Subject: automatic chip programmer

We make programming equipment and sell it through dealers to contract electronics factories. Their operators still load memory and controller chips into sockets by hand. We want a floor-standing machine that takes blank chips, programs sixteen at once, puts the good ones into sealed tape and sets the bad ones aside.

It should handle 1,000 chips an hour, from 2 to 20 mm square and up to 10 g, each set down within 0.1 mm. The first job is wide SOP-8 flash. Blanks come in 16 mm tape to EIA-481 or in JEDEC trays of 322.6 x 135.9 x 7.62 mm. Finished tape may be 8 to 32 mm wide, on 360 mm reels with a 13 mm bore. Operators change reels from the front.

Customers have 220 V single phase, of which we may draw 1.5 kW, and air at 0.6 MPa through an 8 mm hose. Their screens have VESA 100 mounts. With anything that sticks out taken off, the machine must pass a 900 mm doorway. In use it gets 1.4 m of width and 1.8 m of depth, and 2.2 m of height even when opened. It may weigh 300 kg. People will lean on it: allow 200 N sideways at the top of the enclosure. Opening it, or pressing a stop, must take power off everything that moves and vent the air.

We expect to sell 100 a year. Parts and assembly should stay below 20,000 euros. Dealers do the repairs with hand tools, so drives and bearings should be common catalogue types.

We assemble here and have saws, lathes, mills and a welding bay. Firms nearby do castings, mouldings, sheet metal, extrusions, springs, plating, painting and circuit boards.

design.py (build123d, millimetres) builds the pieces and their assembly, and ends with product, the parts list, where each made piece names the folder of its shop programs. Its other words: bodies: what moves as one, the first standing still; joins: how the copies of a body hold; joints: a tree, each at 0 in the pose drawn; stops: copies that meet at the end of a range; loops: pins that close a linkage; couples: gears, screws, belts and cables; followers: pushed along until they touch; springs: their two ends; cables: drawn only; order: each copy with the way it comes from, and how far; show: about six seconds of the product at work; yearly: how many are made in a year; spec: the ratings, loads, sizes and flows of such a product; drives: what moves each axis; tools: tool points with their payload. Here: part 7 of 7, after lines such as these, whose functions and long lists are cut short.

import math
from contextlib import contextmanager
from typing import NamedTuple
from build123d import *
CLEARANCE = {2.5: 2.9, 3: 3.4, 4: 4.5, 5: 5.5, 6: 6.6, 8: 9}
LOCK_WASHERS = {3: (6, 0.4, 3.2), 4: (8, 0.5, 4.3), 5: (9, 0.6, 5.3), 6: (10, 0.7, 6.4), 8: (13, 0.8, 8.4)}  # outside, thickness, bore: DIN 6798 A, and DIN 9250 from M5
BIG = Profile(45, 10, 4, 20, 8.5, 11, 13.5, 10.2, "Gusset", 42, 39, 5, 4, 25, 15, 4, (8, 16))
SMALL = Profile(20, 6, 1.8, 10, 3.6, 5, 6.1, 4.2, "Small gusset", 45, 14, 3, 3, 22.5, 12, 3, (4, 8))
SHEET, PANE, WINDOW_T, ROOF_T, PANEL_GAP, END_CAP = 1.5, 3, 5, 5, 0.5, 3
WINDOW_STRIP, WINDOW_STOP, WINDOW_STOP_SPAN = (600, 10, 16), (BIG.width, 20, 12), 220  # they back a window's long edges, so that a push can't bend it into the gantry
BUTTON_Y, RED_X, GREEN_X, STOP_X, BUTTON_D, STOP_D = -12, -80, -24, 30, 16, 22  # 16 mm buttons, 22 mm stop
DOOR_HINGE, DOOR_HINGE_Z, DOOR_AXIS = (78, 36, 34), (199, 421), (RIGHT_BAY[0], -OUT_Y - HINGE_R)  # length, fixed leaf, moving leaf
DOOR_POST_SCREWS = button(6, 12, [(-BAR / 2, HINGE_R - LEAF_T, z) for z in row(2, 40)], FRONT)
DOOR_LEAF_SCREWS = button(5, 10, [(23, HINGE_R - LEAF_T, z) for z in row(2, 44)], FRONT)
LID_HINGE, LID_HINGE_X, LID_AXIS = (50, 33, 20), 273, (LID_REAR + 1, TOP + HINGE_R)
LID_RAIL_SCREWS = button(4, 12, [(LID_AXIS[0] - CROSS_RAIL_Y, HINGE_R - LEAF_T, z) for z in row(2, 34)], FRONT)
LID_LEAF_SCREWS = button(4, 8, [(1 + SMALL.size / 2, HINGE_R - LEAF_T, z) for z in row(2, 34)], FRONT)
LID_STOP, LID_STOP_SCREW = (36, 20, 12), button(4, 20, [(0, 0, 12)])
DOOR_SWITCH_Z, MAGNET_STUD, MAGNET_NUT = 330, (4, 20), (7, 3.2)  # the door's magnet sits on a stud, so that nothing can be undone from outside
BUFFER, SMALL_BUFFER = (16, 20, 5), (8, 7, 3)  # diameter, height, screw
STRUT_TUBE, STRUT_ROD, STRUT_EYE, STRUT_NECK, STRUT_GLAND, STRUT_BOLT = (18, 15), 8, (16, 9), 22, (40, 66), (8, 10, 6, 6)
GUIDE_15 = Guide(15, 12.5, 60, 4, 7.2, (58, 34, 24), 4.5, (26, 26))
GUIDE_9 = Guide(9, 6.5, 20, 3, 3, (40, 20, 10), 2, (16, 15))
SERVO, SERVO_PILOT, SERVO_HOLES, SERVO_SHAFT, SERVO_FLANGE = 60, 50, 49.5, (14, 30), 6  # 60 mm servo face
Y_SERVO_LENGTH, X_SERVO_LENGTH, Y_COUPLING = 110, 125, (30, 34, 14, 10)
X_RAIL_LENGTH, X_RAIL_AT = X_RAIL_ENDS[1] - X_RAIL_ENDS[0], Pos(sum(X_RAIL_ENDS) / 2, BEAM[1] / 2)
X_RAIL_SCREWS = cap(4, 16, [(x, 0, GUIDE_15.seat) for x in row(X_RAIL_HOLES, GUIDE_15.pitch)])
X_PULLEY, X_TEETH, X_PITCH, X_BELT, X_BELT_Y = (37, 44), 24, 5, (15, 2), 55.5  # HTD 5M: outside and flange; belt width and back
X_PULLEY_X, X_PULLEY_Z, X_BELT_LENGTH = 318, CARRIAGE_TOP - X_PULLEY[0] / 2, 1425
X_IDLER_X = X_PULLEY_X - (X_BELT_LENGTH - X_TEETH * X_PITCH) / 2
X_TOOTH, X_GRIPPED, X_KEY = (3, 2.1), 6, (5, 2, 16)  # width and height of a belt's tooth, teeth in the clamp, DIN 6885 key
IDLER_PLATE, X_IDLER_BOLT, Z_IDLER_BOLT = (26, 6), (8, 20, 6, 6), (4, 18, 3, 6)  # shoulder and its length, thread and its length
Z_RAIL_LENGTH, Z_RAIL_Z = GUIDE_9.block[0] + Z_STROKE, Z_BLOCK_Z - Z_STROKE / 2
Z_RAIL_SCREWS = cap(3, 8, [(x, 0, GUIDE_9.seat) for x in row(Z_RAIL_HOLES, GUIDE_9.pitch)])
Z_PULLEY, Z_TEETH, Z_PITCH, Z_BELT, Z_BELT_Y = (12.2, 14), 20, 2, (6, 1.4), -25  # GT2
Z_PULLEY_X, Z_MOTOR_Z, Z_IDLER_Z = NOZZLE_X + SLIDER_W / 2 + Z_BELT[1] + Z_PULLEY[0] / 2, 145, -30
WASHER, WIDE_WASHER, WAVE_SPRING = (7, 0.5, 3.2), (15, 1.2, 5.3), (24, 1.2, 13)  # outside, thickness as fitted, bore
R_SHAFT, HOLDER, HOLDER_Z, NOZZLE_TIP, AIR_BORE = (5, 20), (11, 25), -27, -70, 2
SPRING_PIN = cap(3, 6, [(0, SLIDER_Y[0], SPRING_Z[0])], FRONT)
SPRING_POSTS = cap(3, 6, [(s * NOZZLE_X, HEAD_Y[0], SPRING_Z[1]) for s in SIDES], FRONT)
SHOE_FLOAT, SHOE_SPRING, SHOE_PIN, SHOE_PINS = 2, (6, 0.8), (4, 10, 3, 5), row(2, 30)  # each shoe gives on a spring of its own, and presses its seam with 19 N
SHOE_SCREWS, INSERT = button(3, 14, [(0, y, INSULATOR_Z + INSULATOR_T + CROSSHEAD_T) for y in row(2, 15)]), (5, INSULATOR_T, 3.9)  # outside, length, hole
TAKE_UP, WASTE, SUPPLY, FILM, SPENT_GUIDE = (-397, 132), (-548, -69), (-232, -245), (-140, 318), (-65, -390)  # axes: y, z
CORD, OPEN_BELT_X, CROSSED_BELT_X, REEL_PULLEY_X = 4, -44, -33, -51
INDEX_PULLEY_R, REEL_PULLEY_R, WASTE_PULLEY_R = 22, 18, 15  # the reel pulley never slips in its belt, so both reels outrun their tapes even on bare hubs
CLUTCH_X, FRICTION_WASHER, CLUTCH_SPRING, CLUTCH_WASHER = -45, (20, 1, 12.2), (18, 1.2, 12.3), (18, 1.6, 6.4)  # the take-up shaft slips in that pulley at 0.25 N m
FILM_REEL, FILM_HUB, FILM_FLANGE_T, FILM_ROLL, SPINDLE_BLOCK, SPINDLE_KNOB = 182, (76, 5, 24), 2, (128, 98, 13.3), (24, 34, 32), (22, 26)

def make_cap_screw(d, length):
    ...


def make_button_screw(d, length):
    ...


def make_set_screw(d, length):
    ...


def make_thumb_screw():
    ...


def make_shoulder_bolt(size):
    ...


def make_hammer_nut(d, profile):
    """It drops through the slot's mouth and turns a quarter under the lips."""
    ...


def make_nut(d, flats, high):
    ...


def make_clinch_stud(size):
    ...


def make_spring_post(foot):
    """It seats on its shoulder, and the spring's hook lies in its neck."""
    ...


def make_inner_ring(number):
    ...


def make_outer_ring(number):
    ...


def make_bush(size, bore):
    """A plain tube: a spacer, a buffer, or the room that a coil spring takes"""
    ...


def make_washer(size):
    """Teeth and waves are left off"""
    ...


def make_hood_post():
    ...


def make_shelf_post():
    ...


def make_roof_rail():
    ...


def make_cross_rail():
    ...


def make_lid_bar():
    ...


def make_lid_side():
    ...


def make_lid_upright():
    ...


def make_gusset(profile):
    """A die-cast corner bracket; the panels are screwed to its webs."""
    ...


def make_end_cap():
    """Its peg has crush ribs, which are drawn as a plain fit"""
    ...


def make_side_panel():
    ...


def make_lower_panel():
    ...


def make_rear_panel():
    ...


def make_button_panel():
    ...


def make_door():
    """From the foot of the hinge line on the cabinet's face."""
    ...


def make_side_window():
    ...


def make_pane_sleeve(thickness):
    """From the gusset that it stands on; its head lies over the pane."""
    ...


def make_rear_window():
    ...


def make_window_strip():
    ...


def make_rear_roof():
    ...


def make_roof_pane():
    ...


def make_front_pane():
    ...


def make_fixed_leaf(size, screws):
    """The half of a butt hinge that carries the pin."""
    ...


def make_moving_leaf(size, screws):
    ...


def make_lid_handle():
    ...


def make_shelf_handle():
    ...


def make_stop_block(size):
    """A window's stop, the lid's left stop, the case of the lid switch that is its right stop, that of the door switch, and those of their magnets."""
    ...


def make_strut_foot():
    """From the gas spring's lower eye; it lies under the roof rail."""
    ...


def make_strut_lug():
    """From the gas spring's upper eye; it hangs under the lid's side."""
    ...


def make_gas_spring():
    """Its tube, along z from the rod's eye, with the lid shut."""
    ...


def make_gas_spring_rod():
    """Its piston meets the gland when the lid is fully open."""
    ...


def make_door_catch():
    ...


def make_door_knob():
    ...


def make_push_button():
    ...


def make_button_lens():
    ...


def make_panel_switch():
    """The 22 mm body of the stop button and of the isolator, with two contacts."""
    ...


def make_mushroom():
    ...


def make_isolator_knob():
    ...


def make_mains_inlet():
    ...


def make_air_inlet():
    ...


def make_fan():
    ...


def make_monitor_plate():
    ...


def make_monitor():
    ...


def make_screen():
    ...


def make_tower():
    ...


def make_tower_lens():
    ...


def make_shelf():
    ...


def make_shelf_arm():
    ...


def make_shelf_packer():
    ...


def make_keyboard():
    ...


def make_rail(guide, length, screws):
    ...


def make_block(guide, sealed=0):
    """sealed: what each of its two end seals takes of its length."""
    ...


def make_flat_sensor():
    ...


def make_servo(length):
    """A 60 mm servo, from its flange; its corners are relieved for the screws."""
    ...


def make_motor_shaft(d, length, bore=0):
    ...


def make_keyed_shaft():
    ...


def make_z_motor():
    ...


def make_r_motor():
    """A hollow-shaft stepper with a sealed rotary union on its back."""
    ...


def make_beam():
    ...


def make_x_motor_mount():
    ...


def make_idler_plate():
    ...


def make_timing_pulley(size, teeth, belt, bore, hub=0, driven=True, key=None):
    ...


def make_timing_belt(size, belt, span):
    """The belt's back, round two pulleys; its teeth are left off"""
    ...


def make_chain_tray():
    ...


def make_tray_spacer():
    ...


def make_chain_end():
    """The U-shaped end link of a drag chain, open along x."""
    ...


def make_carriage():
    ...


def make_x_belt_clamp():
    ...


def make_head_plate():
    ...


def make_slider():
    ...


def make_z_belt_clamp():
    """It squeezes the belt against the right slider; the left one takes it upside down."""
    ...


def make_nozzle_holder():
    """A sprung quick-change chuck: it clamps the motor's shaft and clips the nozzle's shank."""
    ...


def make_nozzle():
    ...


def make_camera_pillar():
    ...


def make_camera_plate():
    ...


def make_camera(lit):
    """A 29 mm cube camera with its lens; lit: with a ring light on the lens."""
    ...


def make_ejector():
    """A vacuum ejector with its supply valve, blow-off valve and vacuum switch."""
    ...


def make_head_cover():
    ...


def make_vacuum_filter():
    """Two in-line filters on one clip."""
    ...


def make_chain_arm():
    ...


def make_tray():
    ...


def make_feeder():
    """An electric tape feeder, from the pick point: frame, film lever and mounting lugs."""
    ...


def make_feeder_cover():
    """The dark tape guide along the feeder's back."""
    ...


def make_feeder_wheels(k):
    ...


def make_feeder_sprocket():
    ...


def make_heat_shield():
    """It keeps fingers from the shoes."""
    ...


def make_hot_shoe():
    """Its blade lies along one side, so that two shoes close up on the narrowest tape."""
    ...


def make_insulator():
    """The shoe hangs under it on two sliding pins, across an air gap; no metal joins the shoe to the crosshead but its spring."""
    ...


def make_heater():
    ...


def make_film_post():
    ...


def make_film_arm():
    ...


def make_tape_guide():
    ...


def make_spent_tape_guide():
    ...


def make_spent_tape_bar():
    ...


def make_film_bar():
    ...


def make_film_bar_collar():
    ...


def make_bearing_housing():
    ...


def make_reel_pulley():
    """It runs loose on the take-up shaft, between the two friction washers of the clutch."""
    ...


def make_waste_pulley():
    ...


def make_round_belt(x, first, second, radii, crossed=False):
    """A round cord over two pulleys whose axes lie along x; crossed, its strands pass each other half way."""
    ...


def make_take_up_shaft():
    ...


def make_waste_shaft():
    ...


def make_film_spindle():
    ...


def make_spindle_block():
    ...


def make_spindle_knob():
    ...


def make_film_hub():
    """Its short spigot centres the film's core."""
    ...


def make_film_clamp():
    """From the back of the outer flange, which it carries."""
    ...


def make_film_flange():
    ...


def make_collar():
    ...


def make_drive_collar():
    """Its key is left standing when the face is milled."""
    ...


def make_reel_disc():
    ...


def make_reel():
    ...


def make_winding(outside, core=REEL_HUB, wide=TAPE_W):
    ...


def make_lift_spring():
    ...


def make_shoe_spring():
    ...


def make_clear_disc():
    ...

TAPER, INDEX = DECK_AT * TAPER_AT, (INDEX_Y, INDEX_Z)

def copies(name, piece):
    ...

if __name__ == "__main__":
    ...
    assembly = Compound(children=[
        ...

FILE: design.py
        *copies("Film bar", make_film_bar()),  # Film bar
        *copies("Film bar collar", make_film_bar_collar()),  # Film bar collar
        *copies("Insulator", make_insulator()),  # Insulator
        *copies("Hot shoe", make_hot_shoe()),  # Hot shoe
        *copies("Heater", make_heater()),  # Heater
        *copies("Threaded insert", make_bush(INSERT, SHOE_SCREWS.d)),  # Threaded insert
        *copies("Shoe pin", make_shoulder_bolt(SHOE_PIN)),  # Shoe pin
        *copies("Shoe spring", make_shoe_spring()),  # Shoe spring
        *copies("Heat shield", make_heat_shield()),  # Heat shield
        *copies("Film post", make_film_post()),  # Film post
        *copies("Film arm", make_film_arm()),  # Film arm
        *copies("Tape guide", make_tape_guide()),  # Tape guide
        *copies("Spent tape guide", make_spent_tape_guide()),  # Spent tape guide
        *copies("Spent tape bar", make_spent_tape_bar()),  # Spent tape bar
        *copies("Film spindle", make_film_spindle()),  # Film spindle
        *copies("Spindle block", make_spindle_block()),  # Spindle block
        *copies("Spindle knob", make_spindle_knob()),  # Spindle knob
        *copies("Bearing housing", make_bearing_housing()),  # Bearing housing
        *copies("Bearing 6001 outer ring", make_outer_ring(6001)),  # Bearing 6001 outer ring
        *copies("Bearing 6001 inner ring", make_inner_ring(6001)),  # Bearing 6001 inner ring
        *copies("Take-up shaft", make_take_up_shaft()),  # Take-up shaft
        *copies("Reel pulley", make_reel_pulley()),  # Reel pulley
        *copies("Friction washer", make_washer(FRICTION_WASHER)),  # Friction washer
        *copies("Clutch spring", make_washer(CLUTCH_SPRING)),  # Clutch spring
        *copies("Clutch washer", make_washer(CLUTCH_WASHER)),  # Clutch washer
        *copies("Waste pulley", make_waste_pulley()),  # Waste pulley
        *copies("Waste shaft", make_waste_shaft()),  # Waste shaft
        *copies("Wide washer", make_washer(WIDE_WASHER)),  # Wide washer
        *copies("Open belt", make_round_belt(OPEN_BELT_X, INDEX, TAKE_UP, (INDEX_PULLEY_R, REEL_PULLEY_R))),  # Open belt
        *copies("Crossed belt", make_round_belt(CROSSED_BELT_X, TAKE_UP, WASTE, (REEL_PULLEY_R, WASTE_PULLEY_R), True)),  # Crossed belt
        *copies("Feeder", make_feeder()),  # Feeder
        *copies("Feeder cover", make_feeder_cover()),  # Feeder cover
        *copies("Feeder sprocket", make_feeder_sprocket()),  # Feeder sprocket
        *copies("Feeder drum", make_feeder_wheels(0)),  # Feeder drum
        *copies("Feeder idler", make_feeder_wheels(1)),  # Feeder idler
        *copies("Feeder film wheel", make_feeder_wheels(2)),  # Feeder film wheel
        *copies("Beam", make_beam()),  # Beam
        *copies("X rail", make_rail(GUIDE_15, X_RAIL_LENGTH, X_RAIL_SCREWS)),  # X rail
        *copies("X block", make_block(GUIDE_15)),  # X block
        *copies("Flat sensor", make_flat_sensor()),  # Flat sensor
        *copies("X motor mount", make_x_motor_mount()),  # X motor mount
        *copies("X servo", make_servo(X_SERVO_LENGTH)),  # X servo
        *copies("X servo shaft", make_keyed_shaft()),  # X servo shaft
        *copies("X pulley", make_timing_pulley(X_PULLEY, X_TEETH, X_BELT, SERVO_SHAFT[0], key=X_KEY)),  # X pulley
        *copies("Idler plate", make_idler_plate()),  # Idler plate
        *copies("X idler", make_timing_pulley(X_PULLEY, X_TEETH, X_BELT, X_IDLER_BOLT[0], 1, False)),  # X idler
        *copies("X idler bolt", make_shoulder_bolt(X_IDLER_BOLT)),  # X idler bolt
        *copies("Carriage", make_carriage()),  # Carriage
        *copies("X belt", make_timing_belt(X_PULLEY, X_BELT, X_PULLEY_X - X_IDLER_X)),  # X belt
        *copies("X belt clamp", make_x_belt_clamp()),  # X belt clamp
        *copies("Tray spacer", make_tray_spacer()),  # Tray spacer
        *copies("Chain tray", make_chain_tray()),  # Chain tray
        *copies("Head plate", make_head_plate()),  # Head plate
        *copies("Z rail", make_rail(GUIDE_9, Z_RAIL_LENGTH, Z_RAIL_SCREWS)),  # Z rail
        *copies("Z block", make_block(GUIDE_9)),  # Z block
        *copies("Z motor", make_z_motor()),  # Z motor
        *copies("Z motor shaft", make_motor_shaft(R_SHAFT[0], 24)),  # Z motor shaft
        *copies("Washer", make_washer(WASHER)),  # Washer
        *copies("Small buffer", make_bush(SMALL_BUFFER, CLEARANCE[SMALL_BUFFER[2]])),  # Small buffer
        *copies("Spring post", make_spring_post(SPRING_POSTS)),  # Spring post
        *copies("Z pulley", make_timing_pulley(Z_PULLEY, Z_TEETH, Z_BELT, R_SHAFT[0], 6)),  # Z pulley
        *copies("Z idler", make_timing_pulley(Z_PULLEY, Z_TEETH, Z_BELT, Z_IDLER_BOLT[0], 8, False)),  # Z idler
        *copies("Z idler bolt", make_shoulder_bolt(Z_IDLER_BOLT)),  # Z idler bolt
        *copies("Slider", make_slider()),  # Slider
        *copies("Z belt", make_timing_belt(Z_PULLEY, Z_BELT, Z_MOTOR_Z - Z_IDLER_Z)),  # Z belt
        *copies("Z belt clamp", make_z_belt_clamp()),  # Z belt clamp
        *copies("R motor", make_r_motor()),  # R motor
        *copies("R motor shaft", make_motor_shaft(*R_SHAFT, AIR_BORE)),  # R motor shaft
        *copies("Nozzle holder", make_nozzle_holder()),  # Nozzle holder
        *copies("Nozzle", make_nozzle()),  # Nozzle
        *copies("Spring pin", make_spring_post(SPRING_PIN)),  # Spring pin
        *copies("Lift spring", make_lift_spring()),  # Lift spring
        *copies("Camera pillar", make_camera_pillar()),  # Camera pillar
        *copies("Camera plate", make_camera_plate()),  # Camera plate
        *copies("Down camera", make_camera(True)),  # Down camera
        *copies("Ejector", make_ejector()),  # Ejector
        *copies("Head cover", make_head_cover()),  # Head cover
        *copies("Vacuum filters", make_vacuum_filter()),  # Vacuum filters
        *copies("Chain arm", make_chain_arm()),  # Chain arm
        *copies("Chain end", make_chain_end()),  # Chain end
        *copies("Hood post", make_hood_post()),  # Hood post
        *copies("Shelf post", make_shelf_post()),  # Shelf post
        *copies("Roof rail", make_roof_rail()),  # Roof rail
        *copies("End cap", make_end_cap()),  # End cap
        *copies("Cross rail", make_cross_rail()),  # Cross rail
        *copies("Slot 10 nut M4", make_hammer_nut(4, BIG)),  # Slot 10 nut M4
        *copies("Window strip", make_window_strip()),  # Window strip
        *copies("Window stop", make_stop_block(WINDOW_STOP)),  # Window stop
        *copies("Lid stop", make_stop_block(LID_STOP)),  # Lid stop
        *copies("Lid switch", make_stop_block(LID_STOP)),  # Lid switch
        *copies("Lid bar", make_lid_bar()),  # Lid bar
        *copies("Lid upright", make_lid_upright()),  # Lid upright
        *copies("Slot 6 nut M4", make_hammer_nut(4, SMALL)),  # Slot 6 nut M4
        *copies("Small gusset", make_gusset(SMALL)),  # Small gusset
        *copies("Front pane", make_front_pane()),  # Front pane
        *copies("Lid side", make_lid_side()),  # Lid side
        *copies("Roof pane", make_roof_pane()),  # Roof pane
        *copies("Lid handle", make_lid_handle()),  # Lid handle
        *copies("Lid magnet", make_stop_block(LID_STOP)),  # Lid magnet
        *copies("Lid hinge", make_fixed_leaf(LID_HINGE, LID_RAIL_SCREWS)),  # Lid hinge
        *copies("Lid hinge leaf", make_moving_leaf(LID_HINGE, LID_LEAF_SCREWS)),  # Lid hinge leaf
        *copies("Strut lug", make_strut_lug()),  # Strut lug
        *copies("Strut foot", make_strut_foot()),  # Strut foot
        *copies("Gas spring rod", make_gas_spring_rod()),  # Gas spring rod
        *copies("Gas spring", make_gas_spring()),  # Gas spring
        *copies("Strut bolt", make_shoulder_bolt(STRUT_BOLT)),  # Strut bolt
        *copies("Monitor plate", make_monitor_plate()),  # Monitor plate
        *copies("Rear roof", make_rear_roof()),  # Rear roof
        *copies("Monitor", make_monitor()),  # Monitor
        *copies("Screen", make_screen()),  # Screen
        *copies("Signal tower", make_tower()),  # Signal tower
        *copies("Green lens", make_tower_lens()),  # Green lens
        *copies("Amber lens", make_tower_lens()),  # Amber lens
        *copies("Red lens", make_tower_lens()),  # Red lens
        *copies("Side panel", make_side_panel()),  # Side panel
        *copies("Side window", make_side_window()),  # Side window
        *copies("Dark side window", make_side_window()),  # Dark side window
        *copies("Rear window", make_rear_window()),  # Rear window
        *copies("Lower panel", make_lower_panel()),  # Lower panel
        *copies("Button panel", make_button_panel()),  # Button panel
        *copies("Push button", make_push_button()),  # Push button
        *copies("Red button", make_button_lens()),  # Red button
        *copies("Button nut", make_nut(BUTTON_D, 19, 4)),  # Button nut
        *copies("Green button", make_button_lens()),  # Green button
        *copies("Stop switch", make_panel_switch()),  # Stop switch
        *copies("Mushroom", make_mushroom()),  # Mushroom
        *copies("Switch nut", make_nut(STOP_D, 27, 4)),  # Switch nut
        *copies("Rear panel", make_rear_panel()),  # Rear panel
        *copies("Fan", make_fan()),  # Fan
        *copies("Mains inlet", make_mains_inlet()),  # Mains inlet
        *copies("Isolator", make_panel_switch()),  # Isolator
        *copies("Isolator knob", make_isolator_knob()),  # Isolator knob
        *copies("Air inlet", make_air_inlet()),  # Air inlet
        *copies("Door catch", make_door_catch()),  # Door catch
        *copies("Door switch", make_stop_block(LID_STOP)),  # Door switch
        *copies("Magnet stud", make_clinch_stud(MAGNET_STUD)),  # Magnet stud
        *copies("Door magnet", make_stop_block(LID_STOP)),  # Door magnet
        *copies("Magnet nut", make_nut(MAGNET_STUD[0], *MAGNET_NUT)),  # Magnet nut
        *copies("Slot 10 nut M6", make_hammer_nut(6, BIG)),  # Slot 10 nut M6
        *copies("Door", make_door()),  # Door
        *copies("Door knob", make_door_knob()),  # Door knob
        *copies("Door hinge", make_fixed_leaf(DOOR_HINGE, DOOR_POST_SCREWS)),  # Door hinge
        *copies("Door hinge leaf", make_moving_leaf(DOOR_HINGE, DOOR_LEAF_SCREWS)),  # Door hinge leaf
        *copies("Shelf packer", make_shelf_packer()),  # Shelf packer
        *copies("Shelf arm", make_shelf_arm()),  # Shelf arm
        *copies("Shelf", make_shelf()),  # Shelf
        *copies("Shelf handle", make_shelf_handle()),  # Shelf handle
        *copies("Keyboard", make_keyboard()),  # Keyboard
        *copies("Take-up reel", make_reel()),  # Take-up reel
        *copies("Sealed tape", make_winding(180)),  # Sealed tape
        *copies("Collar", make_collar()),  # Collar
        *copies("Drive collar", make_drive_collar()),  # Drive collar
        *copies("Thumb screw", make_thumb_screw()),  # Thumb screw
        *copies("Black reel", make_reel()),  # Black reel
        *copies("Wound tape", make_winding(210)),  # Wound tape
        *copies("Wave spring", make_washer(WAVE_SPRING)),  # Wave spring
        *copies("Supply reel", make_reel()),  # Supply reel
        *copies("Clear disc", make_clear_disc()),  # Clear disc
        *copies("Reel disc", make_reel_disc()),  # Reel disc
        *copies("Film hub", make_film_hub()),  # Film hub
        *copies("Film flange", make_film_flange()),  # Film flange
        *copies("Film clamp", make_film_clamp()),  # Film clamp
        *copies("Film core", make_winding(FILM_ROLL[1], FILM_HUB[0] + 0.2, FILM_ROLL[2])),  # Film core
        *copies("Cover film", make_winding(*FILM_ROLL)),  # Cover film
        *copies("Chip tray", make_tray()),  # Chip tray
        *copies("Lock washer M3", make_washer(LOCK_WASHERS[3])),  # Lock washer M3
        *copies("Lock washer M4", make_washer(LOCK_WASHERS[4])),  # Lock washer M4
        *copies("Lock washer M5", make_washer(LOCK_WASHERS[5])),  # Lock washer M5
        *copies("Lock washer M6", make_washer(LOCK_WASHERS[6])),  # Lock washer M6
        *copies("Lock washer M8", make_washer(LOCK_WASHERS[8])),  # Lock washer M8
        *copies("Pane sleeve 3", make_pane_sleeve(PANE)),  # Pane sleeve 3
        *copies("Pane sleeve 5", make_pane_sleeve(WINDOW_T)),  # Pane sleeve 5
        *copies("Button screw M3x6", make_button_screw(3, 6)),  # Button screw M3x6
        *copies("Button screw M3x8", make_button_screw(3, 8)),  # Button screw M3x8
        *copies("Button screw M3x10", make_button_screw(3, 10)),  # Button screw M3x10
        *copies("Button screw M3x14", make_button_screw(3, 14)),  # Button screw M3x14
        *copies("Button screw M3x16", make_button_screw(3, 16)),  # Button screw M3x16
        *copies("Button screw M3x25", make_button_screw(3, 25)),  # Button screw M3x25
        *copies("Button screw M4x6", make_button_screw(4, 6)),  # Button screw M4x6
        *copies("Button screw M4x8", make_button_screw(4, 8)),  # Button screw M4x8
        *copies("Button screw M4x10", make_button_screw(4, 10)),  # Button screw M4x10
        *copies("Button screw M4x12", make_button_screw(4, 12)),  # Button screw M4x12
        *copies("Button screw M4x14", make_button_screw(4, 14)),  # Button screw M4x14
        *copies("Button screw M4x16", make_button_screw(4, 16)),  # Button screw M4x16
        *copies("Button screw M4x20", make_button_screw(4, 20)),  # Button screw M4x20
        *copies("Button screw M4x25", make_button_screw(4, 25)),  # Button screw M4x25
        *copies("Button screw M5x8", make_button_screw(5, 8)),  # Button screw M5x8
        *copies("Button screw M5x10", make_button_screw(5, 10)),  # Button screw M5x10
        *copies("Button screw M5x12", make_button_screw(5, 12)),  # Button screw M5x12
        *copies("Button screw M5x14", make_button_screw(5, 14)),  # Button screw M5x14
        *copies("Button screw M5x16", make_button_screw(5, 16)),  # Button screw M5x16

        *copies("Button screw M6x12", make_button_screw(6, 12)),  # Button screw M6x12
        *copies("Button screw M6x16", make_button_screw(6, 16)),  # Button screw M6x16
        *copies("Button screw M6x20", make_button_screw(6, 20)),  # Button screw M6x20
        *copies("Button screw M8x12", make_button_screw(8, 12)),  # Button screw M8x12
        *copies("Button screw M8x16", make_button_screw(8, 16)),  # Button screw M8x16
        *copies("Button screw M8x20", make_button_screw(8, 20)),  # Button screw M8x20
        *copies("Button screw M8x25", make_button_screw(8, 25)),  # Button screw M8x25
        *copies("Cap screw M2.5x10", make_cap_screw(2.5, 10)),  # Cap screw M2.5x10
        *copies("Cap screw M3x8", make_cap_screw(3, 8)),  # Cap screw M3x8
        *copies("Cap screw M3x12", make_cap_screw(3, 12)),  # Cap screw M3x12
        *copies("Cap screw M3x35", make_cap_screw(3, 35)),  # Cap screw M3x35
        *copies("Cap screw M4x12", make_cap_screw(4, 12)),  # Cap screw M4x12
        *copies("Cap screw M4x14", make_cap_screw(4, 14)),  # Cap screw M4x14
        *copies("Cap screw M4x16", make_cap_screw(4, 16)),  # Cap screw M4x16
        *copies("Cap screw M4x20", make_cap_screw(4, 20)),  # Cap screw M4x20
        *copies("Cap screw M4x35", make_cap_screw(4, 35)),  # Cap screw M4x35
        *copies("Cap screw M4x70", make_cap_screw(4, 70)),  # Cap screw M4x70
        *copies("Cap screw M5x16", make_cap_screw(5, 16)),  # Cap screw M5x16
        *copies("Cap screw M5x20", make_cap_screw(5, 20)),  # Cap screw M5x20
        *copies("Cap screw M5x25", make_cap_screw(5, 25)),  # Cap screw M5x25
        *copies("Cap screw M5x30", make_cap_screw(5, 30)),  # Cap screw M5x30
        *copies("Cap screw M5x40", make_cap_screw(5, 40)),  # Cap screw M5x40
        *copies("Cap screw M5x45", make_cap_screw(5, 45)),  # Cap screw M5x45
        *copies("Cap screw M5x50", make_cap_screw(5, 50)),  # Cap screw M5x50
        *copies("Cap screw M5x60", make_cap_screw(5, 60)),  # Cap screw M5x60
        *copies("Cap screw M5x100", make_cap_screw(5, 100)),  # Cap screw M5x100
        *copies("Cap screw M6x16", make_cap_screw(6, 16)),  # Cap screw M6x16
        *copies("Cap screw M6x20", make_cap_screw(6, 20)),  # Cap screw M6x20
        *copies("Cap screw M6x25", make_cap_screw(6, 25)),  # Cap screw M6x25
        *copies("Cap screw M6x30", make_cap_screw(6, 30)),  # Cap screw M6x30
        *copies("Cap screw M6x45", make_cap_screw(6, 45)),  # Cap screw M6x45
        *copies("Cap screw M6x70", make_cap_screw(6, 70)),  # Cap screw M6x70
        *copies("Cap screw M8x120", make_cap_screw(8, 120)),  # Cap screw M8x120
        *copies("Set screw M3x3", make_set_screw(3, 3)),  # Set screw M3x3
        *copies("Set screw M3x10", make_set_screw(3, 10)),  # Set screw M3x10
        *copies("Set screw M4x5", make_set_screw(4, 5)),  # Set screw M4x5
        *copies("Set screw M4x8", make_set_screw(4, 8)),  # Set screw M4x8
        *copies("Set screw M4x10", make_set_screw(4, 10)),  # Set screw M4x10
        *copies("Set screw M4x12", make_set_screw(4, 12)),  # Set screw M4x12
    ])
